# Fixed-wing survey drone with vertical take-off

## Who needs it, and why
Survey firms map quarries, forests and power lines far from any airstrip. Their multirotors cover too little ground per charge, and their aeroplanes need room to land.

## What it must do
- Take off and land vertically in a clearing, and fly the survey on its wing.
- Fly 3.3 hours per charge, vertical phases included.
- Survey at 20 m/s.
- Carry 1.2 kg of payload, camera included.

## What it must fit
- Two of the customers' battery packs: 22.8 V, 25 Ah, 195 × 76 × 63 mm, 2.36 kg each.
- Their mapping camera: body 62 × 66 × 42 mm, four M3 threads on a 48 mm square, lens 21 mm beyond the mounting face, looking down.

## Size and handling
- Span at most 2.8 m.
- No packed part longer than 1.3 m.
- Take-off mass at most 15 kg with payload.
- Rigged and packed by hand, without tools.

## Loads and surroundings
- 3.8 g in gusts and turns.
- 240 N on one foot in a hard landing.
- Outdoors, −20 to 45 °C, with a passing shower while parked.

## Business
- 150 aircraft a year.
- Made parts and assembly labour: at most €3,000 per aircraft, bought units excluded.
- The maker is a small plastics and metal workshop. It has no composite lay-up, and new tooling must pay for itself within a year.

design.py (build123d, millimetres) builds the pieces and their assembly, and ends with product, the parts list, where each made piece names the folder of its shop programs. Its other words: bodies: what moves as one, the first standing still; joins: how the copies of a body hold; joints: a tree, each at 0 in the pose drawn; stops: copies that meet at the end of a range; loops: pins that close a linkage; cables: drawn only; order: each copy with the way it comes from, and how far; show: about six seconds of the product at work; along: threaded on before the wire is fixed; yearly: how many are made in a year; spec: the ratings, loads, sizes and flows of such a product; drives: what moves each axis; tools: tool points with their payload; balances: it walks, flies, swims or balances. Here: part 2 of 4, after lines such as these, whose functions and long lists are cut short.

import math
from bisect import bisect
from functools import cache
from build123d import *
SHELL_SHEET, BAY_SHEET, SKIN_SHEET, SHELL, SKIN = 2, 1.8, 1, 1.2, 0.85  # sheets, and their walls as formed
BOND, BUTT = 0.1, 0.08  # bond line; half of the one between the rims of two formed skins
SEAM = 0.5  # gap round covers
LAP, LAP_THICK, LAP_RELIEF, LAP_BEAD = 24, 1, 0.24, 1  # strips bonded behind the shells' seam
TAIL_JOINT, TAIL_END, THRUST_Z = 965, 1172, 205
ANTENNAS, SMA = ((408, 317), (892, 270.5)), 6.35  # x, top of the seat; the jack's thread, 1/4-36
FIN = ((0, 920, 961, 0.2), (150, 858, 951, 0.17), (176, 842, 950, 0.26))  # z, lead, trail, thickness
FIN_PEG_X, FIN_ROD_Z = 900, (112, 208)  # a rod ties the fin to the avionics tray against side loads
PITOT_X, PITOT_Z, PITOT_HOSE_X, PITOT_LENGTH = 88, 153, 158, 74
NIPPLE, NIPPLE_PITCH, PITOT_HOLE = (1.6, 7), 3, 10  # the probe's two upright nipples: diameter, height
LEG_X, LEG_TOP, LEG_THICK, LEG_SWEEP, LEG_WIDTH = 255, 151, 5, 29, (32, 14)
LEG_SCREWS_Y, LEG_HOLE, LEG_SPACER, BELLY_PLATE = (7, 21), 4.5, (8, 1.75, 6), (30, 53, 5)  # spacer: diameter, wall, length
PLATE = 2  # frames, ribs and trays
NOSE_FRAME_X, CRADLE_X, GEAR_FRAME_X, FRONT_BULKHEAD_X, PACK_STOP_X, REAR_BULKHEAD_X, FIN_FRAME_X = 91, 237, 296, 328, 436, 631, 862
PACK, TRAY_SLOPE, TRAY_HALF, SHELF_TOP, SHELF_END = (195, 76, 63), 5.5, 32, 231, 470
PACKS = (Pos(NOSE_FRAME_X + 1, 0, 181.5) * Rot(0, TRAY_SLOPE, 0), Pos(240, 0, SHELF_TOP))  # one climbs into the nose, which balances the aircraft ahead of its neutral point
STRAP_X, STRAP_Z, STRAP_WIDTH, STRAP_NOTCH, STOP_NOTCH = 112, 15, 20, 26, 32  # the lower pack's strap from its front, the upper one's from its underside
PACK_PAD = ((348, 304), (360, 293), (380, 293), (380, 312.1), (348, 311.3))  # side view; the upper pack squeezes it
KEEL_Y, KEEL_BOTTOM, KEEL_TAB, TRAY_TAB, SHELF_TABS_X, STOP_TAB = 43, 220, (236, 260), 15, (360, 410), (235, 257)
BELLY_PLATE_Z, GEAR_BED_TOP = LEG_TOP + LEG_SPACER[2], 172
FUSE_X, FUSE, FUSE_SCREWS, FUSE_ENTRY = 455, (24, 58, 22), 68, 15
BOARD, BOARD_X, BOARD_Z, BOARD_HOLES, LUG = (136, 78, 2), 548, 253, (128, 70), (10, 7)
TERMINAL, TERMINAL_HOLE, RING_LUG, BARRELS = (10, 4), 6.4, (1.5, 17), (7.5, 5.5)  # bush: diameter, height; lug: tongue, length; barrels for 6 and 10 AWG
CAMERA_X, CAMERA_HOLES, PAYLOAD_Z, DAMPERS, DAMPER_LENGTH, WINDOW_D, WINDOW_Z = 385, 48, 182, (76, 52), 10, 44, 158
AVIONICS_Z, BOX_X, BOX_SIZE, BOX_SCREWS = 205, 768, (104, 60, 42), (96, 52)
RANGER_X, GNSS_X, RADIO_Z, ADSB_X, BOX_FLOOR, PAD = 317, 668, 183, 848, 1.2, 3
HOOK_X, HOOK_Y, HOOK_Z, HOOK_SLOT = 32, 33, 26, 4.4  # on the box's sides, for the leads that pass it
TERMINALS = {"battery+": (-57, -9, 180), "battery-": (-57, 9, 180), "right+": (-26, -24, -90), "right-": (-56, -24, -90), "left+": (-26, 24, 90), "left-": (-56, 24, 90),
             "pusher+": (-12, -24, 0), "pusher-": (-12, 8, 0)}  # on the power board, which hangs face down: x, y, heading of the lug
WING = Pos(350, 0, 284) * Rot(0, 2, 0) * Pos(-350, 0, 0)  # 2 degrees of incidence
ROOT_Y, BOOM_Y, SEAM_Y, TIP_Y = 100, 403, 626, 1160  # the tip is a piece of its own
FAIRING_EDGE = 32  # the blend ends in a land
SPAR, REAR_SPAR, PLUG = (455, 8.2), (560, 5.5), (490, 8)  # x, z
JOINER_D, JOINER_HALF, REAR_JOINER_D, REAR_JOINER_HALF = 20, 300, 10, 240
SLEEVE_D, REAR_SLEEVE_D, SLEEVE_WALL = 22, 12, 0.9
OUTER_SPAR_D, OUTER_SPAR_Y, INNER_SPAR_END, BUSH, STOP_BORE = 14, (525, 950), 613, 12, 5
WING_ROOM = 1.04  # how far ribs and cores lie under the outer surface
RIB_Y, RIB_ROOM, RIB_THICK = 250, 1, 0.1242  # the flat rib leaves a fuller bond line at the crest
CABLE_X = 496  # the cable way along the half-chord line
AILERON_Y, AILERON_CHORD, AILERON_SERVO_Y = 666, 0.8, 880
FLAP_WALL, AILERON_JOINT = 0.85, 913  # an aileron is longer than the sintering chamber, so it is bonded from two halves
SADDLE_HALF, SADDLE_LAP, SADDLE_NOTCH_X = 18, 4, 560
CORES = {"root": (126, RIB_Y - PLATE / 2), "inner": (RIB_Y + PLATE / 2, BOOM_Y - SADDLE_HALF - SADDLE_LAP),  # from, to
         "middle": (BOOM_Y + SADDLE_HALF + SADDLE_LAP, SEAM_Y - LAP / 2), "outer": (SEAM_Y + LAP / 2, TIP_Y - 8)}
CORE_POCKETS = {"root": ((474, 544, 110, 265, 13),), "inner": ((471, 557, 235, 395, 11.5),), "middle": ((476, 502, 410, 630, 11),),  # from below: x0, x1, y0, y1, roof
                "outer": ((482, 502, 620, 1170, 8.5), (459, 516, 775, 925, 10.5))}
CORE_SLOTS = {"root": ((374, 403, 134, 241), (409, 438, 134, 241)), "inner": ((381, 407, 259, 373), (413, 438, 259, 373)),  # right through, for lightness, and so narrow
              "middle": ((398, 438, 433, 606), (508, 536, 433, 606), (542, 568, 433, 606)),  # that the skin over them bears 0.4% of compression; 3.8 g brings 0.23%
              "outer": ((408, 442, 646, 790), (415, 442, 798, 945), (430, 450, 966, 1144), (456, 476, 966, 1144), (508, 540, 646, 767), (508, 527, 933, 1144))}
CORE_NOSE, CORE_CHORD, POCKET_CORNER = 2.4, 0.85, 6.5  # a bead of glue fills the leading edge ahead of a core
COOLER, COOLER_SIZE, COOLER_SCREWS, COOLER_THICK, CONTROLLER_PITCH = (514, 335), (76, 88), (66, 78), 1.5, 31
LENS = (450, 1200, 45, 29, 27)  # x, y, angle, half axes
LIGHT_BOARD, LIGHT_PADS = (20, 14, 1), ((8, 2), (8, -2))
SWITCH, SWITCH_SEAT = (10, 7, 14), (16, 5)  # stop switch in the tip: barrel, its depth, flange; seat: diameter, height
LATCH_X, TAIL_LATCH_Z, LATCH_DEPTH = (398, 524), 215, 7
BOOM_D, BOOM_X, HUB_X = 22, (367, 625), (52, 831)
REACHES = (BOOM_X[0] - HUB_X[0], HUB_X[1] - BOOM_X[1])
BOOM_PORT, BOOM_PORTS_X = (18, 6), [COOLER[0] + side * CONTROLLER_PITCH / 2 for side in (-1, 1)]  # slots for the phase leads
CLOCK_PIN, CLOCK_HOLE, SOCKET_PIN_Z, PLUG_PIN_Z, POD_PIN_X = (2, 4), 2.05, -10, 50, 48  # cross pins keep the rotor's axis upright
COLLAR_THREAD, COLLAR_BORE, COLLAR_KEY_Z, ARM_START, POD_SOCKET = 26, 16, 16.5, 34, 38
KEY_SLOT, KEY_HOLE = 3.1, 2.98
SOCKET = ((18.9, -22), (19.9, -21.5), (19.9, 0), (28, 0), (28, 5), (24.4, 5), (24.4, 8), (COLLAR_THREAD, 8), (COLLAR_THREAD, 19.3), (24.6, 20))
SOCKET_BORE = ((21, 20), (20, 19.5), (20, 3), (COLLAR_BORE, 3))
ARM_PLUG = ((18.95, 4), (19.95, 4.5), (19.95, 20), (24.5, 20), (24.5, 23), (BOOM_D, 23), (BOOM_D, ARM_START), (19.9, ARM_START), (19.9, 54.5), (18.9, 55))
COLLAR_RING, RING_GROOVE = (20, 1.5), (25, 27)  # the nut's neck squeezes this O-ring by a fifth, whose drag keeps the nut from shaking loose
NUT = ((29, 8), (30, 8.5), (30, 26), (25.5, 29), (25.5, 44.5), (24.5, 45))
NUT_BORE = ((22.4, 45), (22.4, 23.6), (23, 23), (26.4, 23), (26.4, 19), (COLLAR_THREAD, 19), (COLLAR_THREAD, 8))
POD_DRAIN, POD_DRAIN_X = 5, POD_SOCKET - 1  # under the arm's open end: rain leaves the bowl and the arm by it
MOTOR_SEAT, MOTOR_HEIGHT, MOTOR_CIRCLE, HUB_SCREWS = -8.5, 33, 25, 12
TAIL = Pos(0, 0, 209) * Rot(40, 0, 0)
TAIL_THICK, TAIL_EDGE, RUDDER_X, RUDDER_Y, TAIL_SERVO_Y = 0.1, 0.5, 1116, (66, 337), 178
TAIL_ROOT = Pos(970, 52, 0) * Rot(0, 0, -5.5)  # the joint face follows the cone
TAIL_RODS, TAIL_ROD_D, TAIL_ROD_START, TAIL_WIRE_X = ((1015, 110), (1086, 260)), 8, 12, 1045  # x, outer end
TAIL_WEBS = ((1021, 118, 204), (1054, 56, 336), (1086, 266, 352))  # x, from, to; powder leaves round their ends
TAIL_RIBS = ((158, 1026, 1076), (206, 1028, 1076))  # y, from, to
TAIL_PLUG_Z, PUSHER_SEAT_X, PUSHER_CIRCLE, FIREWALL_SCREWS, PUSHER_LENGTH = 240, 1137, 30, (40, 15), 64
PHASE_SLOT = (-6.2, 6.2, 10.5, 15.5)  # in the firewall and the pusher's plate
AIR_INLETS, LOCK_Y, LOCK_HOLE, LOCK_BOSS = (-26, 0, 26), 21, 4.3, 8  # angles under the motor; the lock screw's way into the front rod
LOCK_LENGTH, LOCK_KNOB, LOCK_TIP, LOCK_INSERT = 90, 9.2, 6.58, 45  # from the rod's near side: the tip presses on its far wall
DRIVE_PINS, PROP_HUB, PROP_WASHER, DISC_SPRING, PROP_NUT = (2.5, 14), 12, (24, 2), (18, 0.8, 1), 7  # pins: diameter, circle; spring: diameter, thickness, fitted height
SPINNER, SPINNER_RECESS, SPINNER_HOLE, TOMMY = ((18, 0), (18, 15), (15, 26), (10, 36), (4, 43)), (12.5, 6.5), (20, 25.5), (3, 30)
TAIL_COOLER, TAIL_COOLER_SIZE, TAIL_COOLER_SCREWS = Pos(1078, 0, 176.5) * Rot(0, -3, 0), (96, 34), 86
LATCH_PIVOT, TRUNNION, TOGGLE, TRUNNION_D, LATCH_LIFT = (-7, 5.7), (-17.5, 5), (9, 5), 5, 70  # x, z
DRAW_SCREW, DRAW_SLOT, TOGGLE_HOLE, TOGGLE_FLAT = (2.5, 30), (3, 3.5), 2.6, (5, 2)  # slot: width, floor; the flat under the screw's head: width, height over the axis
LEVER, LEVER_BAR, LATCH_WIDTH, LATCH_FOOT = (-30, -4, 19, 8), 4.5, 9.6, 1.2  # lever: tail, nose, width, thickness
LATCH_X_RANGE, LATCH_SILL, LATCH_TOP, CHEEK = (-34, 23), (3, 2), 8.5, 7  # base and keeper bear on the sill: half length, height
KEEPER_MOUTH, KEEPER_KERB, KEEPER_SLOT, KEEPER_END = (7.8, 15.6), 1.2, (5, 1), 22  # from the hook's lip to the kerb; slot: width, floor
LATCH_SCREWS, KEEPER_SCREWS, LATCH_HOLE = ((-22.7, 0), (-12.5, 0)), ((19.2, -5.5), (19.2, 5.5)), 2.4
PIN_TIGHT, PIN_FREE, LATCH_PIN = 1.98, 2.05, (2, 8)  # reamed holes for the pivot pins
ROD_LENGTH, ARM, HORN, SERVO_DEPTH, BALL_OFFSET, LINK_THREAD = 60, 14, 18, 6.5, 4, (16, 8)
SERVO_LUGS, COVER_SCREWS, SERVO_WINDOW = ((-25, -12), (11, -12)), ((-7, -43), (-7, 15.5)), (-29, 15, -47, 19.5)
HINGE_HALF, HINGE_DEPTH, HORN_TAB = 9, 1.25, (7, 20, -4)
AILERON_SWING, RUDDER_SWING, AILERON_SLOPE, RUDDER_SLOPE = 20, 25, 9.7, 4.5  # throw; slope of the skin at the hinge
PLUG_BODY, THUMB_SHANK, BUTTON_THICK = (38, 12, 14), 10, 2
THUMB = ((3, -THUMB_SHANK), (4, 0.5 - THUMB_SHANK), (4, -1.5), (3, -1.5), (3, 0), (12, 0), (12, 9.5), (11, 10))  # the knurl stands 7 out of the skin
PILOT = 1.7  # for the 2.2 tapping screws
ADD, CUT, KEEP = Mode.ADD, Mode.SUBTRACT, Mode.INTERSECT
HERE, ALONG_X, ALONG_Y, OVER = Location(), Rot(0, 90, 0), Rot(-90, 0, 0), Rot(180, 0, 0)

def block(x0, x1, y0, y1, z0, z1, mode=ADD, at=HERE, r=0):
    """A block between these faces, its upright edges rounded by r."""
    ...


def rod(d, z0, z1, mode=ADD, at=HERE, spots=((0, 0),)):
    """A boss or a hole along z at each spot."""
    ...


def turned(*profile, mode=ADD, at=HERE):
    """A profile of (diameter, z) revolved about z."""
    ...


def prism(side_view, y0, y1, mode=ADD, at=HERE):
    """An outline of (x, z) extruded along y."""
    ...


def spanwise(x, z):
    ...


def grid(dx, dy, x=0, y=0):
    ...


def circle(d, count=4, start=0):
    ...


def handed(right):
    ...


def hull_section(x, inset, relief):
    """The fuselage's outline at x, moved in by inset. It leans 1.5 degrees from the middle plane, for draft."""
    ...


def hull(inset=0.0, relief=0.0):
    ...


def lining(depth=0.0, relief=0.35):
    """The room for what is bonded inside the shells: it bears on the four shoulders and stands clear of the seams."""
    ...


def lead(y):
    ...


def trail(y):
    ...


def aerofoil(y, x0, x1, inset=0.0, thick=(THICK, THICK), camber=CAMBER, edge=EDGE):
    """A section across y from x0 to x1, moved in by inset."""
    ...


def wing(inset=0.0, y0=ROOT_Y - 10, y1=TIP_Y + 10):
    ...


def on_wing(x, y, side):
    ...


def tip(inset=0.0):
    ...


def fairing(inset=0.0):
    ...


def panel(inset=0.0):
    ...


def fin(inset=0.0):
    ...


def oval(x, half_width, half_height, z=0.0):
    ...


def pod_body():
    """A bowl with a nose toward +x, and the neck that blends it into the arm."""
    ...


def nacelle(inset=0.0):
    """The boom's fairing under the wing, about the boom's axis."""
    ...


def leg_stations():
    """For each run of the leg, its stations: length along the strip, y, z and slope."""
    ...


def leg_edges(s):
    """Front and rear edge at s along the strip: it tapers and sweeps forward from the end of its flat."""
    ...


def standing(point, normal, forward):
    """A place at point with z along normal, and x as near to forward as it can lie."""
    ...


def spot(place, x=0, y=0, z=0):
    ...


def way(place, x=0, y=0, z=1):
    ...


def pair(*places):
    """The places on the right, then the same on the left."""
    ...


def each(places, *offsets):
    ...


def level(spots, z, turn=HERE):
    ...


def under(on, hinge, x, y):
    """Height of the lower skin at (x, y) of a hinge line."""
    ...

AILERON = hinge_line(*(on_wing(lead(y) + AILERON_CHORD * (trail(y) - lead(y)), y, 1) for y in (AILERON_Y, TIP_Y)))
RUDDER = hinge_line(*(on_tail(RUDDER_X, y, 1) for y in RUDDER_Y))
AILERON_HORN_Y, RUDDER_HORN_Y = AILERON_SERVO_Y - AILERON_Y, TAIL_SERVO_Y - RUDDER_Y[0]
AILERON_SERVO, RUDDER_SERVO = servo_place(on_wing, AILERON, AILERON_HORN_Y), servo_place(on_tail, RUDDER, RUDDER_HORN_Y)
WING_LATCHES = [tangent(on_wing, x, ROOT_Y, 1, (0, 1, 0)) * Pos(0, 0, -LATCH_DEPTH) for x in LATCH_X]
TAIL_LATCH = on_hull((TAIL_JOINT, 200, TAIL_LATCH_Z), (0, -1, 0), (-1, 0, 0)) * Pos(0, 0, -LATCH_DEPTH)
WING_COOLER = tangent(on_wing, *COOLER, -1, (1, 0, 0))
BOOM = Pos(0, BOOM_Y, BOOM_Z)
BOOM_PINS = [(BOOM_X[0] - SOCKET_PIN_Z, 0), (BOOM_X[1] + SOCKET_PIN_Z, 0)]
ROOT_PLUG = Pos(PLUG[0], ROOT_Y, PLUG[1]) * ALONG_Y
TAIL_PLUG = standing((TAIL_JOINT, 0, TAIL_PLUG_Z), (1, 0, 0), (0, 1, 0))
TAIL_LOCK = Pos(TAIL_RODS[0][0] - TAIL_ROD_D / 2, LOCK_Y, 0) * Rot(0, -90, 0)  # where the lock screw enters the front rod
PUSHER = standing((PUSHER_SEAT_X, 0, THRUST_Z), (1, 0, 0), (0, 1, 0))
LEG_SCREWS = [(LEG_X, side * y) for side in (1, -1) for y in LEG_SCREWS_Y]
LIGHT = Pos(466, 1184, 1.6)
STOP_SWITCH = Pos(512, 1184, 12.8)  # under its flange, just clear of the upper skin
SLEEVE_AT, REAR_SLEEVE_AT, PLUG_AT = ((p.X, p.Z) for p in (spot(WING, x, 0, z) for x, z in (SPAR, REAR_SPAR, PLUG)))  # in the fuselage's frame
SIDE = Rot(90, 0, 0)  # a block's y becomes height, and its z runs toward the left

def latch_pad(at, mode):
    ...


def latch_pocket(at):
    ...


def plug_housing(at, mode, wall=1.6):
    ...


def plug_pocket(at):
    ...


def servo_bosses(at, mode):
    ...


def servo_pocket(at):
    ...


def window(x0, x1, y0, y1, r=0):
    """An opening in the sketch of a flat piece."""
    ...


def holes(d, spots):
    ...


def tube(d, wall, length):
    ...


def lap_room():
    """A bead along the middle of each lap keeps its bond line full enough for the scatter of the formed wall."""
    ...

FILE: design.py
def make_battery_shelf():
    """Carries the upper pack and the fuse, and ties the keel plates together."""
    x0, x1 = GEAR_FRAME_X - PLATE / 2, FRONT_BULKHEAD_X + PLATE / 2 + BOND
    with BuildPart() as shelf:
        with BuildSketch():
            for start, width in ((x0, 2 * TRAY_HALF), (x1, 2 * (KEEL_Y - BOND) - PLATE)):
                with Locations(((start + SHELF_END) / 2, 0)):
                    Rectangle(SHELF_END - start, width)
            with Locations(*((x, 0) for x in SHELF_TABS_X)):
                Rectangle(20, 2 * KEEL_Y + PLATE)
            window(342, 424, -26, 26, 8)
            holes(3.4, [(FUSE_X, side * FUSE_SCREWS / 2) for side in (1, -1)])
        extrude(amount=PLATE)
    return shelf.part


def make_pack_stop():
    """The upper pack's strap stays threaded through it, and draws the pack back against it."""
    z = SHELF_TOP + STRAP_Z
    with BuildPart() as stop:
        with BuildSketch():
            with Locations((0, z)):
                Rectangle(2 * KEEL_Y + PLATE, STOP_TAB[1] - STOP_TAB[0])
                Rectangle(2 * (KEEL_Y - BOND) - PLATE, 2 * (STRAP_Z - BOND))
            for side in (1, -1):
                window(side * STOP_NOTCH, side * (PACK[1] / 2 + 1), z - STRAP_WIDTH / 2 - BOND, z + STRAP_WIDTH / 2 + BOND)
        extrude(amount=PLATE / 2, both=True)
    return stop.part


def make_board_lug():
    """Four are tenoned into the keel plates; the power board hangs under them, with its terminals and sockets toward the bay."""
    (width, height), keel = LUG, KEEL_Y - PLATE / 2 - BOARD_HOLES[1] / 2
    with BuildPart() as lug:
        block(-width / 2, width / 2, -4, keel + PLATE, 0, height)
        block(-width, width, keel - 2, keel - BOND, -3, height + 3)
        rod(4, -1, height + 1, CUT)
    return lug.part


def make_payload_plate():
    with BuildPart() as plate:
        with BuildSketch():
            RectangleRounded(DAMPERS[0] + 14, DAMPERS[1] + 14, 7)
            holes(3.4, grid(*DAMPERS) + grid(CAMERA_HOLES, CAMERA_HOLES))
            holes(52, [(0, 0)])
        extrude(amount=PLATE)
    return plate.part


def make_battery_tray():
    x0, x1 = -0.7, round((GEAR_FRAME_X - PLATE / 2 - BOND - PACKS[0].position.X) / math.cos(math.radians(TRAY_SLOPE)), 1)
    with BuildPart() as tray:
        with BuildSketch():
            with Locations(((x0 + x1) / 2, 0)):
                RectangleRounded(x1 - x0, 2 * TRAY_HALF, 4)
                Rectangle(x1 - x0 + 7, 2 * TRAY_TAB)
            for start, end in ((12, 48), (56, 92)):
                for y in (-14, 0, 14):
                    window(start, end, y - 5, y + 5, 4)
            for side in (1, -1):
                window(STRAP_X - STRAP_WIDTH / 2 - BOND, STRAP_X + STRAP_WIDTH / 2 + BOND, side * STRAP_NOTCH, side * 40)
        extrude(amount=PLATE)
    return tray.part


def make_avionics_tray():
    x0, x1 = REAR_BULKHEAD_X + PLATE / 2 + BOND, FIN_FRAME_X - PLATE / 2 - BOND
    with BuildPart() as tray:
        with BuildSketch():
            Polygon((x0, -42), (x1, -34), (x1, 34), (x0, 42), align=None)
            with Locations((x0 - PLATE, 0)):
                Rectangle(FIN_PEG_X + 14 - x0, 2 * TRAY_TAB, align=(Align.MIN, Align.CENTER))
            holes(TAIL_ROD_D + 3 * BOND, [(FIN_PEG_X, 0)])
            holes(2.6, grid(*BOX_SCREWS, BOX_X))
            window(730, 806, -20, 20, 8)
            window(696, 711, -30, 30, 6)
        extrude(amount=PLATE)
    return tray.part


def make_avionics_box():
    length, width, height = BOX_SIZE
    with BuildPart() as box:
        block(-length / 2, length / 2, -width / 2, width / 2, 0, height, r=4)
        block(BOX_FLOOR - length / 2, length / 2 - BOX_FLOOR, BOX_FLOOR - width / 2, width / 2 - BOX_FLOOR, BOX_FLOOR, height, CUT, r=4 - BOX_FLOOR)
        rod(6.6, 0, height, spots=grid(*BOX_SCREWS))
        rod(PILOT, -1, 10, CUT, spots=grid(*BOX_SCREWS))
        rod(PILOT, height - 10, height, CUT, spots=grid(*BOX_SCREWS))
        block(-length, length, -21, 21, 10, 28, CUT)  # ports for the leads
        for hook in each([HERE, Rot(0, 0, 180)], *level([(-HOOK_X, HOOK_Y), (HOOK_X, HOOK_Y)], HOOK_Z)):
            block(-4, 4, width / 2 - HOOK_Y - 0.5, HOOK_SLOT / 2 + 1.6, -2, 13, ADD, hook)
            block(-5, 5, -HOOK_SLOT / 2, HOOK_SLOT / 2, 0, 14, CUT, hook)
    return box.part


def make_avionics_lid():
    with BuildPart() as lid:
        with BuildSketch():
            RectangleRounded(*BOX_SIZE[:2], 4)
            holes(2.6, grid(*BOX_SCREWS))
        extrude(amount=1)
    return lid.part


def make_controller_pad():
    with BuildPart() as pad:
        block(-36, 36, -20, 20, 0, PAD, r=3)
    return pad.part


def make_power_board():
    with BuildPart() as board:
        with BuildSketch():
            Rectangle(*BOARD[:2])
            holes(3.2, grid(*BOARD_HOLES))
            holes(TERMINAL_HOLE, [terminal[:2] for terminal in TERMINALS.values()])
        extrude(amount=BOARD[2])
    return board.part


@cache
def make_right_root_fairing():
    with BuildPart() as room:
        add(fairing(1.1))
        rod(SLEEVE_D + 3, 80, 110, CUT, spanwise(*SPAR))
        rod(REAR_SLEEVE_D + 3, 80, 110, CUT, spanwise(*REAR_SPAR))
        plug_housing(ROOT_PLUG, CUT)
        for latch in WING_LATCHES:
            latch_pad(latch, CUT)
    with BuildPart() as root:
        add(fairing())
        add(room.part, mode=CUT)
        add(WING.inverse() * hull(-BOND), mode=CUT)
        block(300, 700, 0, FAIRING_EDGE, -50, 50, CUT)
        rod(SLEEVE_D + 2 * BOND, 78, 110, CUT, spanwise(*SPAR))
        rod(REAR_SLEEVE_D + 2 * BOND, 78, 110, CUT, spanwise(*REAR_SPAR))
        plug_pocket(ROOT_PLUG)
        for latch in WING_LATCHES:
            latch_pocket(latch)
    return root.part


def make_left_root_fairing():
    return handed(make_right_root_fairing())


def tail_spigot(inset, x0, x1):
    """The straight seat of the tail cone, with the fuselage's section at the joint."""
    face = Face(hull_section(TAIL_JOINT, inset, 0))
    return Solid.extrude(Pos(x0 - face.center().X, 0, 0) * face, (x1 - x0, 0, 0))


def make_tail_frame():
    with BuildPart() as room:
        add(tail_spigot(3.2, 930, 970))
        for latch in pair(TAIL_LATCH):
            latch_pad(latch, CUT)
        block(TAIL_JOINT - 16, 980, -21, 21, TAIL_PLUG_Z - 7.6, 280, CUT)
    with BuildPart() as frame:
        add(lining())
        block(TAIL_JOINT - 26, TAIL_JOINT, -60, 60, 100, 300, KEEP)
        add(room.part, mode=CUT)
        plug_pocket(TAIL_PLUG)
        for latch in pair(TAIL_LATCH):
            latch_pocket(latch)
    return frame.part


def antenna_seat(x, top):
    with BuildPart() as seat:
        turned((0, top - 8), (26, top - 8), (19, top), (0, top), at=Pos(x, 0))
        add(hull(-BOND), mode=CUT)
        rod(10, top - 5, top, spots=[(x, 0)])
        rod(6.6, top - 9, top + 1, CUT, spots=[(x, 0)])  # SMA bulkhead jack, 1/4-36
    return seat.part


def make_front_antenna_seat():
    return antenna_seat(*ANTENNAS[0])


def make_rear_antenna_seat():
    return antenna_seat(*ANTENNAS[1])


def antenna_doubler(x, top, start, end):
    """Laps the shells' seam along the spine, and spreads a knock on the antenna"""
    with BuildPart() as room:
        add(lining(LAP_THICK, LAP_RELIEF))
        block(x - 24, x + 24, -18, 18, top - 25, top, CUT, r=10)
    with BuildPart() as doubler:
        block(x - 26, x + 26, -20, 20, top - 35, top + 5, r=12)
        block(start, end, -LAP / 2, LAP / 2, top - 35, top + 5)
        add(lap_room(), mode=KEEP)
        add(room.part, mode=CUT)
        add(lining(2.2, 0), mode=CUT)
        rod(10.5, top - 25, top, CUT, spots=[(x, 0)])
    return doubler.part


def make_front_antenna_doubler():
    return antenna_doubler(*ANTENNAS[0], FRONT_BULKHEAD_X + PLATE, REAR_BULKHEAD_X - PLATE)


def make_rear_antenna_doubler():
    return antenna_doubler(*ANTENNAS[1], FIN_FRAME_X + PLATE, TAIL_JOINT - 27)


def make_pack_pad():
    """Presses the upper pack onto its shelf."""
    with BuildPart() as pad:
        with BuildSketch():
            Polygon(*PACK_PAD, align=None)
        extrude(amount=10, both=True)
    return pad.part


def make_pitot_mast():
    """The probe's nipples pass along its slit; the hoses, drawn out through the belly, go onto them before the mast is bonded."""
    with BuildPart() as mast:
        block(PITOT_HOSE_X - 20, PITOT_HOSE_X + 12, -4.5, 4.5, PITOT_Z - 3.5, 166, r=4.4)
        add(hull(-BOND), mode=CUT)
        rod(4.2, PITOT_X, PITOT_X + PITOT_LENGTH, CUT, Pos(0, 0, PITOT_Z) * ALONG_X)
        block(PITOT_X, PITOT_HOSE_X, -NIPPLE[0] / 2 - BOND, NIPPLE[0] / 2 + BOND, PITOT_Z, 170, CUT)
        block(PITOT_HOSE_X - 4.5, PITOT_HOSE_X + 4.5, -2.5, 2.5, PITOT_Z + 1, 170, CUT, r=2)
    return mast.part


def make_ventral_fin():
    with BuildPart() as room:
        add(fin(1.3))
        add(hull(-1.6), mode=CUT)
        rod(TAIL_ROD_D + 2.4, FIN_ROD_Z[0] - 2, 170, CUT, spots=[(FIN_PEG_X, 0)])
        block(FIN_PEG_X - 0.6, FIN_PEG_X + 0.6, -20, 20, FIN_ROD_Z[0] - 1, 170, CUT)
    with BuildPart() as skid:
        add(fin())
        add(hull(-BOND), mode=CUT)
        add(room.part, mode=CUT)
        rod(12, 160, 169, spots=[(FIN_PEG_X, 0)])
        rod(TAIL_ROD_D + 2 * BOND, FIN_ROD_Z[0], 170, CUT, spots=[(FIN_PEG_X, 0)])
        rod(6, FIN_ROD_Z[0] - 3, 170, CUT, spots=[(FIN_PEG_X, 0)])
        rod(4, -1, 9, CUT, spots=[(FIN[0][1] + 13, 0)])  # drain
    return skid.part


def make_fin_rod():
    return tube(TAIL_ROD_D, 1, FIN_ROD_Z[1] - FIN_ROD_Z[0])


@cache
def make_right_leg():
    def cross_section(s, y, z, a):
        (x0, x1), dy, dz = leg_edges(s), LEG_THICK / 2 * math.sin(a), LEG_THICK / 2 * math.cos(a)
        return Face(Wire.make_polygon([(x0, y - dy, z - dz), (x1, y - dy, z - dz), (x1, y + dy, z + dz), (x0, y + dy, z + dz)]))

    with BuildPart() as leg:
        for run in leg_stations():
            loft([cross_section(*station) for station in run])
        rod(LEG_HOLE, LEG_TOP - 10, LEG_TOP + 1, CUT, spots=[(0, y) for y in LEG_SCREWS_Y])
    return leg.part


def make_left_leg():
    return handed(make_right_leg())


def make_gear_saddle():
    """A flat seat for the legs; their screws clamp through metal spacers into the belly plate"""
    with BuildPart() as saddle:
        block(LEG_X - 17, LEG_X + 17, -34, 34, LEG_TOP, 165, r=4)
        add(hull(-1.5 * BOND), mode=CUT)
        rod(LEG_SPACER[0] + 2 * BOND, 140, 170, CUT, spots=LEG_SCREWS)
    return saddle.part


def make_gear_bed():
    """Fills the belly over the saddle, and leads the legs' load into cradle, gear frame and tray"""
    length, width, _ = BELLY_PLATE
    with BuildPart() as bed:
        add(lining(relief=LAP_RELIEF))
        block(CRADLE_X + PLATE / 2 + BOND, GEAR_FRAME_X - PLATE / 2 - BOND, -70, 70, 140, GEAR_BED_TOP, KEEP)
        block(100, 220, -PACK[1] / 2 - 1, PACK[1] / 2 + 1, -0.3, 30, CUT, PACKS[0])
        block(100, 220, -TRAY_HALF - 2 * BOND, TRAY_HALF + 2 * BOND, -PLATE - BOND, 30, CUT, PACKS[0])
        block(-length / 2 - BOND, length / 2 + BOND, -width / 2 - BOND, width / 2 + BOND, BELLY_PLATE_Z - BOND, 180, CUT, Pos(LEG_X, 0), 6)
        rod(LEG_SPACER[0] + 2 * BOND, 140, 170, CUT, spots=LEG_SCREWS)
    return bed.part


def make_belly_plate():
    """Carries the legs' bending from one to the other."""
    with BuildPart() as plate:
        with BuildSketch():
            with Locations((LEG_X, 0)):
                RectangleRounded(*BELLY_PLATE[:2], 6)
            holes(4, LEG_SCREWS)
        extrude(amount=BELLY_PLATE[2])
    return plate.part


# ======== Wing

SKINS = {"inner upper": (1, ROOT_Y + 0.3, SEAM_Y - 0.2), "outer upper": (1, SEAM_Y + 0.2, TIP_Y - BOND),  # side, from, to
         "root lower": (-1, ROOT_Y + 0.3, BOOM_Y - SADDLE_HALF - 0.2), "middle lower": (-1, BOOM_Y + SADDLE_HALF + 0.2, SEAM_Y - 0.2), "outer lower": (-1, SEAM_Y + 0.2, TIP_Y - BOND)}


def saddle_notch(gap, mode):
    block(SADDLE_NOTCH_X - gap, 680, BOOM_Y - SADDLE_HALF - gap, BOOM_Y + SADDLE_HALF + gap, -40, 40, mode, r=SADDLE_HALF - 1 + gap)


def skin_openings(name):
    """What the router takes out of a skin, seen from above."""
    with BuildPart() as openings:
        if name == "inner upper":
            saddle_notch(0.2, ADD)
            for x in LATCH_X:
                block(x - 10.5, x + 10.5, ROOT_Y - 10, ROOT_Y + KEEPER_END + 1.5, -40, 40, r=3.5)
        if name == "root lower":
            (x, y), (dx, dy) = COOLER, (size / 2 + SEAM for size in COOLER_SIZE)
            block(x - dx, x + dx, y - dy, y + dy, -40, 40, r=4 + SEAM)
        if name.startswith("outer"):
            inner, outer = (spot(AILERON, -0.5, y) for y in (-1, 520))
            with BuildSketch():
                Polygon((inner.X, AILERON_Y - 1), (630, AILERON_Y - 1), (630, outer.Y), (outer.X, outer.Y), align=None)
                fillet(vertices(), 2.1)
            extrude(amount=40, both=True)
        if name == "outer lower":
            x0, x1, y0, y1 = SERVO_WINDOW
            plan = standing(spot(AILERON_SERVO, z=-SERVO_DEPTH), (0, 0, 1), way(AILERON_SERVO, 1, 0, 0))
            block(x0 - SEAM, x1 + SEAM, y0 - SEAM, y1 + SEAM, -40, 40, ADD, plan, 3 + SEAM)
    return openings.part


@cache
def skin_blank(name):
    side, y0, y1 = SKINS[name]
    with BuildPart() as blank:
        add(wing(0, y0, y1))
        add(wing(SKIN), mode=CUT)
        block(300, 700, 0, 1300, *sorted((side * BUTT, side * 50)), KEEP)
    return blank.part


@cache
def skin(name):
    with BuildPart() as sheet:
        add(skin_blank(name))
        if name != "middle lower":
            add(skin_openings(name), mode=CUT)
    return sheet.part


def make_right_inner_upper_skin():
    return skin("inner upper")


def make_right_outer_upper_skin():
    return skin("outer upper")


def make_right_root_lower_skin():
    return skin("root lower")


def make_right_middle_lower_skin():
    return skin("middle lower")


def make_right_outer_lower_skin():
    return skin("outer lower")


def make_left_inner_upper_skin():
    return handed(skin("inner upper"))


def make_left_outer_upper_skin():
    return handed(skin("outer upper"))


def make_left_root_lower_skin():
    return handed(skin("root lower"))


def make_left_middle_lower_skin():
    return handed(skin("middle lower"))


def make_left_outer_lower_skin():
    return handed(skin("outer lower"))


@cache
def make_right_root_rib():
    with BuildPart() as room:
        add(wing(WING_ROOM + 1.1, ROOT_Y + 2.2, ROOT_Y + 20))
        block(300, 700, ROOT_Y + 9, ROOT_Y + 40, -40, 40)
        rod(SLEEVE_D + 3, 90, ROOT_Y + 18, CUT, spanwise(*SPAR))
        rod(REAR_SLEEVE_D + 2.4, 90, ROOT_Y + 18, CUT, spanwise(*REAR_SPAR))
        plug_housing(ROOT_PLUG, CUT)
        for latch in WING_LATCHES:
            latch_pad(latch, CUT)
    with BuildPart() as rib:
        add(wing(WING_ROOM, ROOT_Y, ROOT_Y + 30))
        add(room.part, mode=CUT)
        rod(SLEEVE_D + 2 * BOND, 90, 140, CUT, spanwise(*SPAR))
        rod(REAR_SLEEVE_D + 2 * BOND, 90, 140, CUT, spanwise(*REAR_SPAR))
        plug_pocket(ROOT_PLUG)
        for latch in WING_LATCHES:
            latch_pocket(latch)
    return rib.part


def make_left_root_rib():
    return handed(make_right_root_rib())


def make_inner_rib():
    """Ties the rear sleeve to the spar; a sketch of (x, z), with slots for the cables and for lightness."""
    with BuildPart() as plate:
        with BuildSketch():
            add(Rot(-90, 0, 0) * Face(aerofoil(0, lead(RIB_Y), trail(RIB_Y), RIB_ROOM, (RIB_THICK,) * 2)))
            window(610, 700, -30, 30)
            holes(SLEEVE_D + 2 * BOND, [SPAR])
            holes(REAR_SLEEVE_D + 2 * BOND, [REAR_SPAR])
            for x in (CABLE_X, 394, 424, 533):
                top, bottom = on_wing(x, RIB_Y, 1).Z, on_wing(x, RIB_Y, -1).Z
                with Locations((x, (top + bottom) / 2)):
                    SlotOverall(42 if x == CABLE_X else 24, round(top - bottom - 11), mode=CUT)
        extrude(amount=PLATE / 2, both=True)
    return plate.part


@cache
def make_right_seam_rib():
    """The inner and the outer skins both lap on its rim, so the wing's box runs on across the seam"""
    y0, y1 = SEAM_Y - LAP / 2, SEAM_Y + LAP / 2
    with BuildPart() as room:
        add(wing(WING_ROOM + 1.3, y0 - 1, y1 + 1))
        block(300, 700, SEAM_Y - PLATE / 2, SEAM_Y + PLATE / 2, -40, 40, CUT)
        block(SPAR[0] - 9, SPAR[0] + 9, SEAM_Y - 6, SEAM_Y + 6, -40, 40, CUT)
    with BuildPart() as rib:
        add(wing(WING_ROOM, y0, y1))
        add(room.part, mode=CUT)
        rod(OUTER_SPAR_D + 2 * BOND, y0, y1, CUT, spanwise(*SPAR))
        block(CABLE_X - 16, CABLE_X + 16, 0, 12, -y1, -y0, CUT, SIDE, 5)
    return rib.part


def make_left_seam_rib():
    return handed(make_right_seam_rib())


def web_face(y):
    return spot(AILERON, -HINGE_HALF - 1.5 * BOND, y - AILERON_Y).X


def core_plan(name):
    """A core's corners, seen from above."""
    ends = (CORES[name][0] + BOND, CORES[name][1] - BOND)
    rear = lambda y: web_face(y) - 2 * BOND if name == "outer" else lead(y) + CORE_CHORD * (trail(y) - lead(y))
    return [*((rear(y), y) for y in ends), *((lead(y) + CORE_NOSE, y) for y in ends[::-1])]


def core_beds(name):
    """The round-bottomed slots, open above, in which the tubes are bonded: width, x and z, outer end."""
    if name == "outer":
        return [(OUTER_SPAR_D + 2 * BOND, SPAR, OUTER_SPAR_Y[1] + 1)]
    return [(d + 2 * BOND, axis, CORES[name][1] + 2) for d, axis in ((SLEEVE_D, SPAR), (REAR_SLEEVE_D, REAR_SPAR))[:1 + (name == "root")]]


def core_span(name):
    return CORES[name][0] - 5, CORES[name][1] + 5


@cache
def core(name):
    """Both skins are bonded to it: it keeps them from buckling, backs their seam at the leading edge and hands their load to the spar."""
    with BuildPart() as foam:
        with BuildSketch():
            Polygon(*core_plan(name), align=None)
        extrude(amount=40, both=True)
        add(wing(WING_ROOM, *core_span(name)), mode=KEEP)
        for width, (x, z), end in core_beds(name):
            bed = Solid.make_box(width, end + width / 2, 60, Plane((x - width / 2, 0, z - width / 2)))
            add(bed.fillet(width / 2 - BOND, bed.edges()), mode=CUT)
        for x0, x1, y0, y1, roof in CORE_POCKETS[name]:
            block(x0, x1, y0, y1, -20, roof, CUT, r=POCKET_CORNER)
        for slot in CORE_SLOTS[name]:
            block(*slot, -40, 40, CUT, r=POCKET_CORNER)
    return foam.part


def make_right_root_core():
    return core("root")


def make_right_inner_core():
    return core("inner")


def make_right_middle_core():
    return core("middle")


def make_right_outer_core():
    return core("outer")


def make_left_root_core():
    return handed(core("root"))


def make_left_inner_core():
    return handed(core("inner"))


def make_left_middle_core():
    return handed(core("middle"))


def make_left_outer_core():
    return handed(core("outer"))

def make_rear_web():
    """Closes the wing ahead of the aileron and presses the hinge strip to the upper skin."""
    length, top = TIP_Y - AILERON_Y - 2, (HINGE_HALF - PLATE) * math.tan(math.radians(AILERON_SLOPE)) - 0.3
    with BuildPart() as web:
        with BuildSketch():
            Polygon(*((y, under(on_wing, AILERON, PLATE - HINGE_HALF, y) + WING_ROOM) for y in (0, length)), (length, top), (0, top), align=None)
        extrude(amount=PLATE / 2, both=True)
    return web.part


def make_main_sleeve():
    return tube(SLEEVE_D, SLEEVE_WALL, 2 * ROOT_Y)


def make_rear_sleeve():
    return tube(REAR_SLEEVE_D, SLEEVE_WALL, 2 * ROOT_Y)


def make_main_joiner():
    return tube(JOINER_D, 2, 2 * JOINER_HALF)


def make_rear_joiner():
    return tube(REAR_JOINER_D, 1, 2 * REAR_JOINER_HALF)


def make_inner_spar():
    return tube(SLEEVE_D, SLEEVE_WALL, INNER_SPAR_END - ROOT_Y)


def make_outer_spar():
    return tube(OUTER_SPAR_D, 1, OUTER_SPAR_Y[1] - OUTER_SPAR_Y[0])


def make_wing_sleeve():
    return tube(REAR_SLEEVE_D, SLEEVE_WALL, RIB_Y + 2 - ROOT_Y)


def make_spar_bush():
    """Two carry the outer spar in the inner one; a third stops the joiner."""
    with BuildPart() as bush:
        turned((OUTER_SPAR_D + 2 * BOND, 0), (JOINER_D - 1, 0), (JOINER_D, 0.5), (JOINER_D, BUSH - 0.5), (JOINER_D - 1, BUSH), (OUTER_SPAR_D + 2 * BOND, BUSH))
    return bush.part


def make_sleeve_stop():
    with BuildPart() as stop:
        turned((STOP_BORE, 0), (REAR_JOINER_D - 1, 0), (REAR_JOINER_D, 0.5), (REAR_JOINER_D, BUSH - 0.5), (REAR_JOINER_D - 1, BUSH), (STOP_BORE, BUSH))
    return stop.part


@cache
def make_right_boom_saddle():
    """A box rib round the spar, the boom's fairing, and the frame for the lift controllers' plate."""
    boom, y0, y1 = WING.inverse() * BOOM, BOOM_Y - SADDLE_HALF, BOOM_Y + SADDLE_HALF
    with BuildPart() as in_skin:
        block(300, 700, y0 - 1, y1 + 1, -40, -BOND)
        saddle_notch(0, ADD)
        add(wing(0, y0 + 0.02, y1 - 0.02), mode=KEEP)
    with BuildPart() as room:
        add(wing(WING_ROOM + 1.1, y0 - 2.4, y1 + 2.4))
        block(SADDLE_NOTCH_X - 6, 700, 300, 500, -40, 40, CUT)
        add(boom * nacelle(1.2))
        block(388, 606, 300, 500, -40, 40, KEEP)
        block(SPAR[0] - 13, SPAR[0] + 13, 300, 500, -40, 40, CUT)
    with BuildPart() as saddle:
        add(boom * nacelle())
        block(lead(y0) - 0.4, 420, 300, 500, -2 * BOND, 40, CUT)
        add(in_skin.part)
        add(wing(WING_ROOM, y0 - SADDLE_LAP, y1 + SADDLE_LAP))
        add(room.part, mode=CUT)
        dx, dy = (size / 2 + 4 for size in COOLER_SIZE)
        block(-dx, dx, -dy, dy - 1, COOLER_THICK, 3.2, ADD, WING_COOLER, 3)
        block(10 - dx, dx - 10, 13 - dy, dy - 13, 0, 5, CUT, WING_COOLER, 2)
        rod(5.6, 2, 7.5, ADD, WING_COOLER, grid(*COOLER_SCREWS))
        rod(PILOT, 0, 8, CUT, WING_COOLER, grid(*COOLER_SCREWS))
        rod(BOOM_D + 2 * BOND, 300, 700, CUT, boom * ALONG_X)
        rod(SLEEVE_D + 2 * BOND, 300, 500, CUT, spanwise(*SPAR))
        rod(9, 0, BOOM_D, CUT, boom, [(SLEEVE_AT[0], 0)])  # glue fills the gap where boom and spar cross
        rod(CLOCK_HOLE, -20, 0, CUT, boom, BOOM_PINS)
        block(CABLE_X - 20, CABLE_X + 42, 0, 14, -500, -300, CUT, SIDE, 4)
    return saddle.part


def make_left_boom_saddle():
    return handed(make_right_boom_saddle())


def make_wing_cooling_plate():
    with BuildPart() as plate:
        with BuildSketch():
            RectangleRounded(*COOLER_SIZE, 4)
            holes(2.6, grid(*COOLER_SCREWS))
        extrude(amount=COOLER_THICK)
    return plate.part


def lens_outline(gap, mode):
    x, y, angle, a, b = LENS
    add(Pos(x, y, -30) * Rot(0, 0, angle) * Solid.extrude(Face(Wire([Edge.make_ellipse(a + gap, b + gap)])), (0, 0, 60)), mode=mode)


@cache
def make_right_wing_tip():
    with BuildPart() as spigot:
        add(wing(WING_ROOM, TIP_Y - 8, TIP_Y + 0.7))
        add(wing(WING_ROOM + 1.1, TIP_Y - 9, TIP_Y + 1), mode=CUT)
        block(web_face(TIP_Y) - 0.5, 700, 1100, 1300, -30, 30, CUT)
    with BuildPart() as end:
        add(tip())
        add(tip(1), mode=CUT)
        lens_outline(BOND, CUT)
        add(spigot.part)
        block(-7, 5, TIP_Y + 1 - LIGHT.position.Y, 6, -1.6, -BOND, ADD, LIGHT)  # shelf for the light board
        rod(8, TIP_Y - 1, TIP_Y + 3, CUT, spanwise(CABLE_X, 4.6))
        rod(SWITCH_SEAT[0], -SWITCH_SEAT[1], -BOND, ADD, STOP_SWITCH)
        rod(SWITCH[0] + 2 * BOND, -SWITCH_SEAT[1] - 1, 1, CUT, STOP_SWITCH)
    return end.part


def make_left_wing_tip():
    return handed(make_right_wing_tip())


@cache
def make_right_lens():
    with BuildPart() as lens:
        add(tip())
        lens_outline(0, KEEP)
        add(tip(1), mode=CUT)
    return lens.part


def make_left_lens():
    return handed(make_right_lens())


def make_light_board():
    with BuildPart() as board:
        with BuildSketch():
            Rectangle(*LIGHT_BOARD[:2])
        extrude(amount=LIGHT_BOARD[2])
    return board.part


# ======== Control surfaces

def control_surface(outer, inner, hinge, span, slope, swing, horn_y):
    """A hollow flap with a slot for its hinge strip, a bevel for its swing and a socket for its horn."""
    bevel = lambda x, z: (x - z * math.tan(math.radians(swing + 2)), z)
    with BuildPart() as room:
        add(inner)
        prism([(HINGE_HALF + 1.5, 12), (HINGE_HALF + 1.5, -3.1), bevel(1.5, -1.8), bevel(1.5, -25), (80, -25), (80, 12)], -20, 520, KEEP, hinge)
        block(-1, HORN_TAB[1] + 2, horn_y - 2.6, horn_y + 2.6, -30, 10, CUT, hinge)
    with BuildPart() as flap:
        add(outer)
        block(300, 1300, *span, -50, 50, KEEP)
        prism([(0.4, 12), (0.4, 0), bevel(0.4, -25), (80, -25), (80, 12)], -20, 520, KEEP, hinge)
        add(room.part, mode=CUT)
        block(-1, HINGE_HALF + 0.5, -20, 520, -0.35, 0.35, CUT, hinge * Rot(0, slope, 0))
        block(HORN_TAB[0] - BOND, HORN_TAB[1] + BOND, horn_y - 1 - BOND, horn_y + 1 + BOND, -30, HORN_TAB[2], CUT, hinge)
    return flap.part


def aileron(*span):
    return control_surface(wing(), wing(FLAP_WALL), AILERON, span, AILERON_SLOPE, AILERON_SWING, AILERON_HORN_Y)


@cache
def make_right_inner_aileron():
    """Its tongue is bonded into the outer half."""
    with BuildPart() as half:
        add([wing(FLAP_WALL / 2, AILERON_JOINT - 3, AILERON_JOINT - 1), wing(FLAP_WALL + BOND, AILERON_JOINT - 2, AILERON_JOINT + 12)])
        block(HINGE_HALF + 1.6, 27, 0, 520, -30, 30, KEEP, AILERON)
        add(aileron(AILERON_Y, AILERON_JOINT))
    return half.part


@cache
def make_right_outer_aileron():
    return aileron(AILERON_JOINT, TIP_Y - 1.2)


def make_left_inner_aileron():
    return handed(make_right_inner_aileron())


def make_left_outer_aileron():
    return handed(make_right_outer_aileron())


@cache
def make_right_ruddervator():
    return control_surface(panel(), panel(FLAP_WALL), RUDDER, RUDDER_Y, RUDDER_SLOPE, RUDDER_SWING, RUDDER_HORN_Y)


def make_left_ruddervator():
    return handed(make_right_ruddervator())


def hinge_strip(length):  # aramid cloth
    with BuildPart() as strip:
        block(-HINGE_HALF, HINGE_HALF, 2, length - 3, -0.25, 0.25, r=1)
    return strip.part


def make_aileron_hinge():
    return hinge_strip(TIP_Y - AILERON_Y)


def make_ruddervator_hinge():
    return hinge_strip(RUDDER_Y[1] - RUDDER_Y[0])


def make_control_horn():
    x0, x1, top = HORN_TAB
    with BuildPart() as horn:
        with BuildSketch():
            Polygon((x0, top), (x0, -11.5), (-3.2, 2.4 - HORN), (-3.2, -3.2 - HORN), (3, -3.2 - HORN), (x1, -9), (x1, top), align=None)
            fillet(vertices().filter_by(lambda v: v.Y < -14), 2.4)
            holes(2, [(0, -HORN)])
        extrude(amount=1, both=True)
    return horn.part


@cache
def make_right_servo_frame():
    with BuildPart() as frame:
        servo_bosses(AILERON_SERVO, ADD)
        add(wing(WING_ROOM), mode=KEEP)
        servo_pocket(AILERON_SERVO)
    return frame.part


def make_left_servo_frame():
    return handed(make_right_servo_frame())


@cache
def make_right_servo_cover():
    """A lid with a blister over the arm, open toward the horn; wing and tail share it."""
    rows = ((-27, 2.2, 2.2), (-24, 5.2, 6.8), (-19, 7.5, 11), (-12, 8.7, 13.8), *((x, 9, 14.5) for x in range(-5, 44, 6)))
    blister = lambda wall: Pos(0, 3, -SERVO_DEPTH) * OVER * Solid.make_loft([oval(x + wall * (x < -25 or x > 40), a - wall, b - wall) for x, a, b in rows])
    with BuildPart() as lid:
        add(blister(0))
        block(-40, 60, -20, 20, 0.6 - SERVO_DEPTH, 20, CUT)
        block(SERVO_WINDOW[1], 60, -20, 20, -0.5 - SERVO_DEPTH, 20, CUT)
        block(*SERVO_WINDOW, -SERVO_DEPTH, 1.2 - SERVO_DEPTH, r=3)
        add(blister(1), mode=CUT)
        rod(2.6, -10, 0, CUT, spots=COVER_SCREWS)
    return lid.part


def make_left_servo_cover():
    return handed(make_right_servo_cover())


# ======== Tail

@cache
def make_right_tail_panel():
    strip, (y0, y1) = RUDDER * Rot(0, RUDDER_SLOPE, 0), RUDDER_Y
    with BuildPart() as room:
        add(panel(FLAP_WALL))
        block(-50, 300, -100, 1.6, -30, 30, CUT, TAIL_ROOT)  # root rib
        block(-1.5, 80, -1.9, y1 - y0 + 1.9, -30, 30, CUT, RUDDER)  # rear web and end ribs
        block(-HINGE_HALF - 1.5, 0, -1.9, y1 - y0 + 1.9, -1.3, 10, CUT, strip)
        for x, end in TAIL_RODS:
            rod(TAIL_ROD_D + 2, 0, end, CUT, spanwise(x, 0))
            block(x - 0.5, x + 0.5, 0, end, -30, 30, CUT)
        for x, start, end in TAIL_WEBS:
            block(x - FLAP_WALL / 2, x + FLAP_WALL / 2, start, end, -30, 30, CUT)
        for y, start, end in TAIL_RIBS:
            block(start, end, y - FLAP_WALL / 2, y + FLAP_WALL / 2, -30, 30, CUT)
        servo_bosses(RUDDER_SERVO, CUT)
    with BuildPart() as tail:
        add(panel())
        block(-50, 300, -100, BOND, -30, 30, CUT, TAIL_ROOT)
        block(-0.5, 80, -0.8, y1 - y0 + 0.8, -30, 30, CUT, RUDDER)
        add(room.part, mode=CUT)
        block(-HINGE_HALF - 0.5, 1, 1, y1 - y0 - 2, -0.35, 0.35, CUT, strip)
        servo_pocket(RUDDER_SERVO)
        for x, end in TAIL_RODS:
            rod(TAIL_ROD_D + 2 * BOND, 0, end + 1, CUT, spanwise(x, 0))
        rod(10, 0, 60, CUT, spanwise(TAIL_WIRE_X, 0))
    return tail.part


def make_left_tail_panel():
    return handed(make_right_tail_panel())


def make_front_tail_rod():
    with BuildPart() as peg:
        add(tube(TAIL_ROD_D, 1, TAIL_RODS[0][1] - TAIL_ROD_START))
        rod(LOCK_HOLE, -TAIL_ROD_D, 0, CUT, Pos(0, 0, LOCK_Y - TAIL_ROD_START) * ALONG_X)
    return peg.part


def make_main_tail_rod():
    return tube(TAIL_ROD_D, 1, TAIL_RODS[1][1] - TAIL_ROD_START)


def make_tail_cone():
    length, width = TAIL_COOLER_SIZE
    cooler, cooler_screws = TAIL_COOLER * Pos(0, 0, COOLER_THICK), circle(TAIL_COOLER_SCREWS, 2)
    with BuildPart() as stub:
        add(panel())
        block(-50, 300, -100, -BOND, -30, 30, KEEP, TAIL_ROOT)
    with BuildPart() as room:
        add(hull(1.1))
        block(TAIL_JOINT + 3, PUSHER_SEAT_X - 7, -60, 60, 100, 300, KEEP)
        add(tail_spigot(4.9, 930, TAIL_JOINT + 5))
        block(TAIL_JOINT, TAIL_JOINT + 16, -21, 21, TAIL_PLUG_Z - 7.6, 280, CUT)
        block(-length / 2 - 2, length / 2 + 2, -width / 2 - 2, width / 2 + 2, -10, 1.5, CUT, cooler, 6)
        rod(6, -2, 7.5, CUT, cooler, cooler_screws)
        for latch, tail in zip(pair(TAIL_LATCH), pair(TAIL * ALONG_Y)):
            latch_pad(latch, CUT)
            rod(TAIL_ROD_D + 4, 3, 60, CUT, tail, [(x, 0) for x, _ in TAIL_RODS])
        for lock in pair(TAIL * TAIL_LOCK):
            rod(10, -3, LOCK_BOSS, CUT, lock)
        for side in (1, -1):  # lugs for the lock screws' inserts
            block(TAIL_JOINT + 1, TAIL_JOINT + 12, *sorted((side * 11, side * 27)), TAIL_LATCH_Z + 2, TAIL_PLUG_Z - 7, CUT)
    with BuildPart() as cone:
        add(hull())
        add([TAIL * stub.part, handed(TAIL * stub.part)])
        block(TAIL_JOINT, TAIL_END, -100, 100, 100, 300, KEEP)
        add(tail_spigot(3.4, TAIL_JOINT - 22, TAIL_JOINT + 2))
        block(900, TAIL_JOINT, -21.3, 21.3, TAIL_PLUG_Z - 8, 280, CUT)  # the spigot's three slots clock it
        block(900, TAIL_JOINT, -60, 60, TAIL_LATCH_Z - 12.6, TAIL_LATCH_Z + 12.6, CUT)
        add(room.part, mode=CUT)
        block(-length / 2 - SEAM, length / 2 + SEAM, -width, width, -10, 0, CUT, cooler)
        block(-37, 37, -13.4, 13.4, -1, 14, CUT, cooler, 2)
        rod(PILOT, -1, 8, CUT, cooler, cooler_screws)
        turned((0, -8), (18, -8), (18, -3), (52.4, -3), (52.4, 40), (0, 40), mode=CUT, at=PUSHER)
        rod(8.6, -8, 0, CUT, PUSHER, circle(PUSHER_CIRCLE, 4, 45))
        rod(3.4, -8, 0, CUT, PUSHER, grid(*FIREWALL_SCREWS))
        block(*PHASE_SLOT, -8, 0, CUT, PUSHER, 1.5)
        for angle in AIR_INLETS:  # the propeller draws air through the stator and out of the bell
            block(-4, 4, 1, 11, 20, 40, CUT, PUSHER * Rot(0, 0, angle) * SIDE, 2)
        plug_pocket(TAIL_PLUG)
        for latch, tail, lock in zip(pair(TAIL_LATCH), pair(TAIL * ALONG_Y), pair(TAIL * TAIL_LOCK)):
            latch_pocket(latch)
            rod(TAIL_ROD_D + 2 * BOND, TAIL_ROD_START, 70, CUT, tail, [(x, 0) for x, _ in TAIL_RODS])
            rod(10, 20, 70, CUT, tail, [(TAIL_WIRE_X, 0)])
            rod(LOCK_HOLE, -3, LOCK_INSERT, CUT, lock)
            rod(5, LOCK_INSERT - 7, LOCK_INSERT + 1, CUT, lock)
    return cone.part


def make_pusher_plate():
    with BuildPart() as plate:
        with BuildSketch():
            Circle(26)
            holes(14, [(0, 0)])
            window(*(edge + 0.3 * side for edge, side in zip(PHASE_SLOT, (-1, 1, -1, 1))), 2.5)  # wider than the firewall's slot, so that the leads bear on plastic
            holes(4.5, circle(PUSHER_CIRCLE, 4, 45))
            holes(3, grid(*FIREWALL_SCREWS))
        extrude(amount=3)
    return plate.part


def make_tail_cooling_plate():
    with BuildPart() as plate:
        with BuildSketch():
            RectangleRounded(*TAIL_COOLER_SIZE, 4)
            holes(2.6, circle(TAIL_COOLER_SCREWS, 2))
        extrude(amount=COOLER_THICK)
    return plate.part


def make_propeller_washer():
    return tube(PROP_WASHER[0], (PROP_WASHER[0] - 6.4) / 2, PROP_WASHER[1])


def make_spinner_nut():
    """It covers the propeller's lock nut, and is jammed on it."""
    (recess, seat), (tapped, point) = SPINNER_RECESS, SPINNER_HOLE
    with BuildPart() as nut:
        turned((6, seat), (recess, seat), (recess, 0), *SPINNER, (0, SPINNER[-1][1]), (0, point), (5, point - 1.5), (5, tapped), (6, tapped))
        rod(TOMMY[0], -10, 10, CUT, Pos(0, 0, TOMMY[1]) * ALONG_X)  # for a tommy bar
    return nut.part


# ======== Booms

def boom_port(wider=0.0):
    with BuildSketch() as port:
        SlotOverall(BOOM_PORT[0] + wider, BOOM_PORT[1] + wider)
    return port.sketch


def make_boom_tube():
    with BuildPart() as boom:
        add(Pos(BOOM_X[0], 0, 0) * ALONG_X * tube(BOOM_D, 1, BOOM_X[1] - BOOM_X[0]))
        for x in BOOM_PORTS_X:
            extrude(Pos(x, 0) * boom_port(), BOOM_D, mode=CUT)
        rod(CLOCK_HOLE, -BOOM_D, 0, CUT, spots=BOOM_PINS)
    return boom.part


def arm_pins(reach):
    """Along an arm whose rotor stands reach from the end of the boom tube."""
    return PLUG_PIN_Z - ARM_START, reach - POD_PIN_X - ARM_START


def arm_tube(reach):
    with BuildPart() as arm:
        add(tube(BOOM_D, 1, reach - ARM_START - POD_SOCKET))
        for z in arm_pins(reach):
            rod(CLOCK_HOLE, 0, BOOM_D, CUT, spanwise(0, z))
    return arm.part


def make_front_arm():
    return arm_tube(REACHES[0])


def make_rear_arm():
    return arm_tube(REACHES[1])


def key_slot():
    with BuildSketch(Plane.YZ) as slot:
        with Locations((0, COLLAR_KEY_Z + 4.5)):
            SlotCenterToCenter(10, KEY_SLOT, rotation=90)
    return slot.sketch


def make_collar_socket():
    with BuildPart() as socket:
        turned((COLLAR_BORE, SOCKET[0][1]), *SOCKET, *SOCKET_BORE)
        extrude(key_slot(), 20, mode=CUT)
        rod(CLOCK_HOLE, -BOOM_D, 0, CUT, Pos(0, 0, SOCKET_PIN_Z) * ALONG_X)
    return socket.part


def make_collar_plug():
    groove = tube(COLLAR_RING[0] + 4, 2, RING_GROOVE[1] - RING_GROOVE[0])
    with BuildPart() as plug:
        turned((COLLAR_BORE, ARM_PLUG[0][1]), *ARM_PLUG, (COLLAR_BORE, ARM_PLUG[-1][1]))
        add(Pos(0, 0, RING_GROOVE[0]) * groove, mode=CUT)
        rod(KEY_HOLE, 0, 20, CUT, Pos(0, 0, COLLAR_KEY_Z) * ALONG_X)
        rod(CLOCK_HOLE, 0, BOOM_D, CUT, spanwise(0, PLUG_PIN_Z))
    return plug.part


def make_collar_nut():
    with BuildPart() as nut:
        turned(*NUT, *NUT_BORE)
    return nut.part


def make_motor_pod():
    """The motor plate lies under its floor, so the thrust presses plate and pod together."""
    with BuildPart() as pod:
        add(pod_body())
        turned((0, -20), (46.2, -20), (46.2, MOTOR_SEAT), (37, MOTOR_SEAT), (37, MOTOR_SEAT + 2), (56, MOTOR_SEAT + 2), (62, MOTOR_SEAT + 5), (62, 20), (0, 20), mode=CUT)
        rod(BOOM_D + 2 * BOND, -70, -POD_SOCKET, CUT, ALONG_X)
        rod(BOOM_D - 6, -70, -15, CUT, Pos(0, 0, 1.5) * ALONG_X)
        block(-POD_SOCKET, -15, -5.3, 5.3, MOTOR_SEAT + 1, 0, CUT)  # for the phase leads
        rod(POD_DRAIN, -20, 0, CUT, spots=[(-POD_DRAIN_X, 0)])
        rod(13, 20, 44, CUT, Pos(0, 0, 3) * ALONG_X)  # hollows the nose
        rod(CLOCK_HOLE, -BOOM_D, 0, CUT, spanwise(-POD_PIN_X, 0))
    return pod.part


def make_motor_plate():
    with BuildPart() as plate:
        with BuildSketch():
            Circle(23)
            holes(10, [(0, 0)])
            holes(3.4, circle(MOTOR_CIRCLE, 4, 45))
            holes(7, circle(MOTOR_CIRCLE + 2))
        extrude(amount=2)
    return plate.part


def make_hub_plate():
    with BuildPart() as plate:
        with BuildSketch():
            Circle(10)
            holes(3.2, circle(HUB_SCREWS))
            holes(4.2, [(0, 0)])
        extrude(amount=2)
    return plate.part


# ======== Latches

def draw_slot():
    width, floor = DRAW_SLOT
    block(-40, 40, -width / 2, width / 2, floor, 20, CUT)


def make_latch_base():
    sill, half = LATCH_SILL[0], LATCH_WIDTH / 2
    with BuildPart() as base:
        block(LEVER[0], -sill, -half, half, 0, LATCH_FOOT)
        block(-sill - CHEEK, -sill, -half, half, 0, LATCH_TOP)
        draw_slot()
        rod(LATCH_HOLE, -1, 9, CUT, spots=LATCH_SCREWS)
        rod(PIN_TIGHT, -10, 10, CUT, spanwise(*LATCH_PIVOT))
    return base.part


def make_latch_lever():
    """Lifting its tail slackens the draw screw; shut, the screw's pull presses the tail onto the base."""
    tail, nose, width, thick = LEVER
    with BuildPart() as lever:
        with BuildSketch(Plane.XY.offset(LATCH_FOOT)):
            with Locations(((tail + nose) / 2, 0)):
                Rectangle(nose - tail, width)
            fillet(vertices().group_by(Axis.X)[0], 3)
            window(tail + LEVER_BAR, 0, -LATCH_WIDTH / 2 - 0.2, LATCH_WIDTH / 2 + 0.2)
        extrude(amount=thick)
        rod(PIN_FREE, -10, 10, CUT, spanwise(*LATCH_PIVOT))
        rod(TRUNNION_D, -10, 10, CUT, spanwise(*TRUNNION))
    return lever.part


def cross_bar():
    d, half = TRUNNION_D - 0.05, LEVER[2] / 2
    turned((0, -half), (d - 1, -half), (d, 0.5 - half), (d, half - 0.5), (d - 1, half), (0, half))


def make_latch_trunnion():
    with BuildPart() as trunnion:
        cross_bar()
        rod(DRAW_SCREW[0], -TRUNNION_D, TRUNNION_D, CUT, ALONG_X)
    return trunnion.part


def make_latch_toggle():
    width, height = TOGGLE_FLAT
    with BuildPart() as toggle:
        cross_bar()
        block(height, TRUNNION_D, -TRUNNION_D, TRUNNION_D, -width / 2, width / 2, CUT)
        rod(TOGGLE_HOLE, -TRUNNION_D, TRUNNION_D, CUT, ALONG_X)
    return toggle.part


def make_latch_keeper():
    """With the joint pushed home, the toggle is swung into its mouth, and the lever draws it under the hook."""
    half, (lip, kerb), (slot, floor) = LEVER[2] / 2, KEEPER_MOUTH, KEEPER_SLOT
    with BuildPart() as keeper:
        block(LATCH_SILL[0], KEEPER_END, -half, half, 0, LATCH_TOP, r=2.5)
        rod(TRUNNION_D, -10, 10, CUT, spanwise(*TOGGLE))
        block(lip, kerb, -20, 20, TOGGLE[1] - TRUNNION_D / 2, 20, CUT)
        block(kerb + KEEPER_KERB, 40, -20, 20, LATCH_FOOT, 20, CUT)
        block(0, 40, -slot / 2, slot / 2, floor, 20, CUT)
        rod(LATCH_HOLE, -1, 9, CUT, spots=KEEPER_SCREWS)
    return keeper.part


def make_thumb_screw():
    with BuildPart() as screw:
        turned((0, -THUMB_SHANK), *THUMB, (0, THUMB[-1][1]))
    return screw.part


# ======== Bought units

def stator(base, tower, top, stack, teeth, screw, screw_circle):
    """Base, bearing tower and wound stack of an outrunner; stack is its diameter, underside and top."""
    d, z0, z1 = stack
    with BuildPart() as fixed:
        turned((13, 0), (36, 0), (36, base), (tower, base), (tower, z0), (0.6 * d, z0), (0.6 * d, z1), (tower, z1), (tower, top), (13, top), (13, top - 5), (10, top - 5), (10, 6), (13, 6))
        with BuildSketch(Plane.XY.offset(z0)):
            Circle(d / 2)
            Circle(0.3 * d - 1, mode=CUT)
            with PolarLocations(d / 2, teeth):
                Rectangle(0.36 * d, 1.4, mode=CUT)
        extrude(amount=z1 - z0)
        rod(screw, -1, base + 1, CUT, spots=circle(screw_circle, 4, 45))
    return fixed.part


def make_lift_stator():
    return stator(4.5, 16, 25, (50, 9, 22), 24, 3, MOTOR_CIRCLE)


def make_pusher_stator():
    with BuildPart() as fixed:
        add(stator(6, 17, 52, (41, 14, 46), 12, 4, PUSHER_CIRCLE))
        block(*PHASE_SLOT[:3], 20, -1, 7, CUT)  # the leads leave the windings through this notch
    return fixed.part


def make_motor_bearing():
    return tube(13, 3.5, 5)
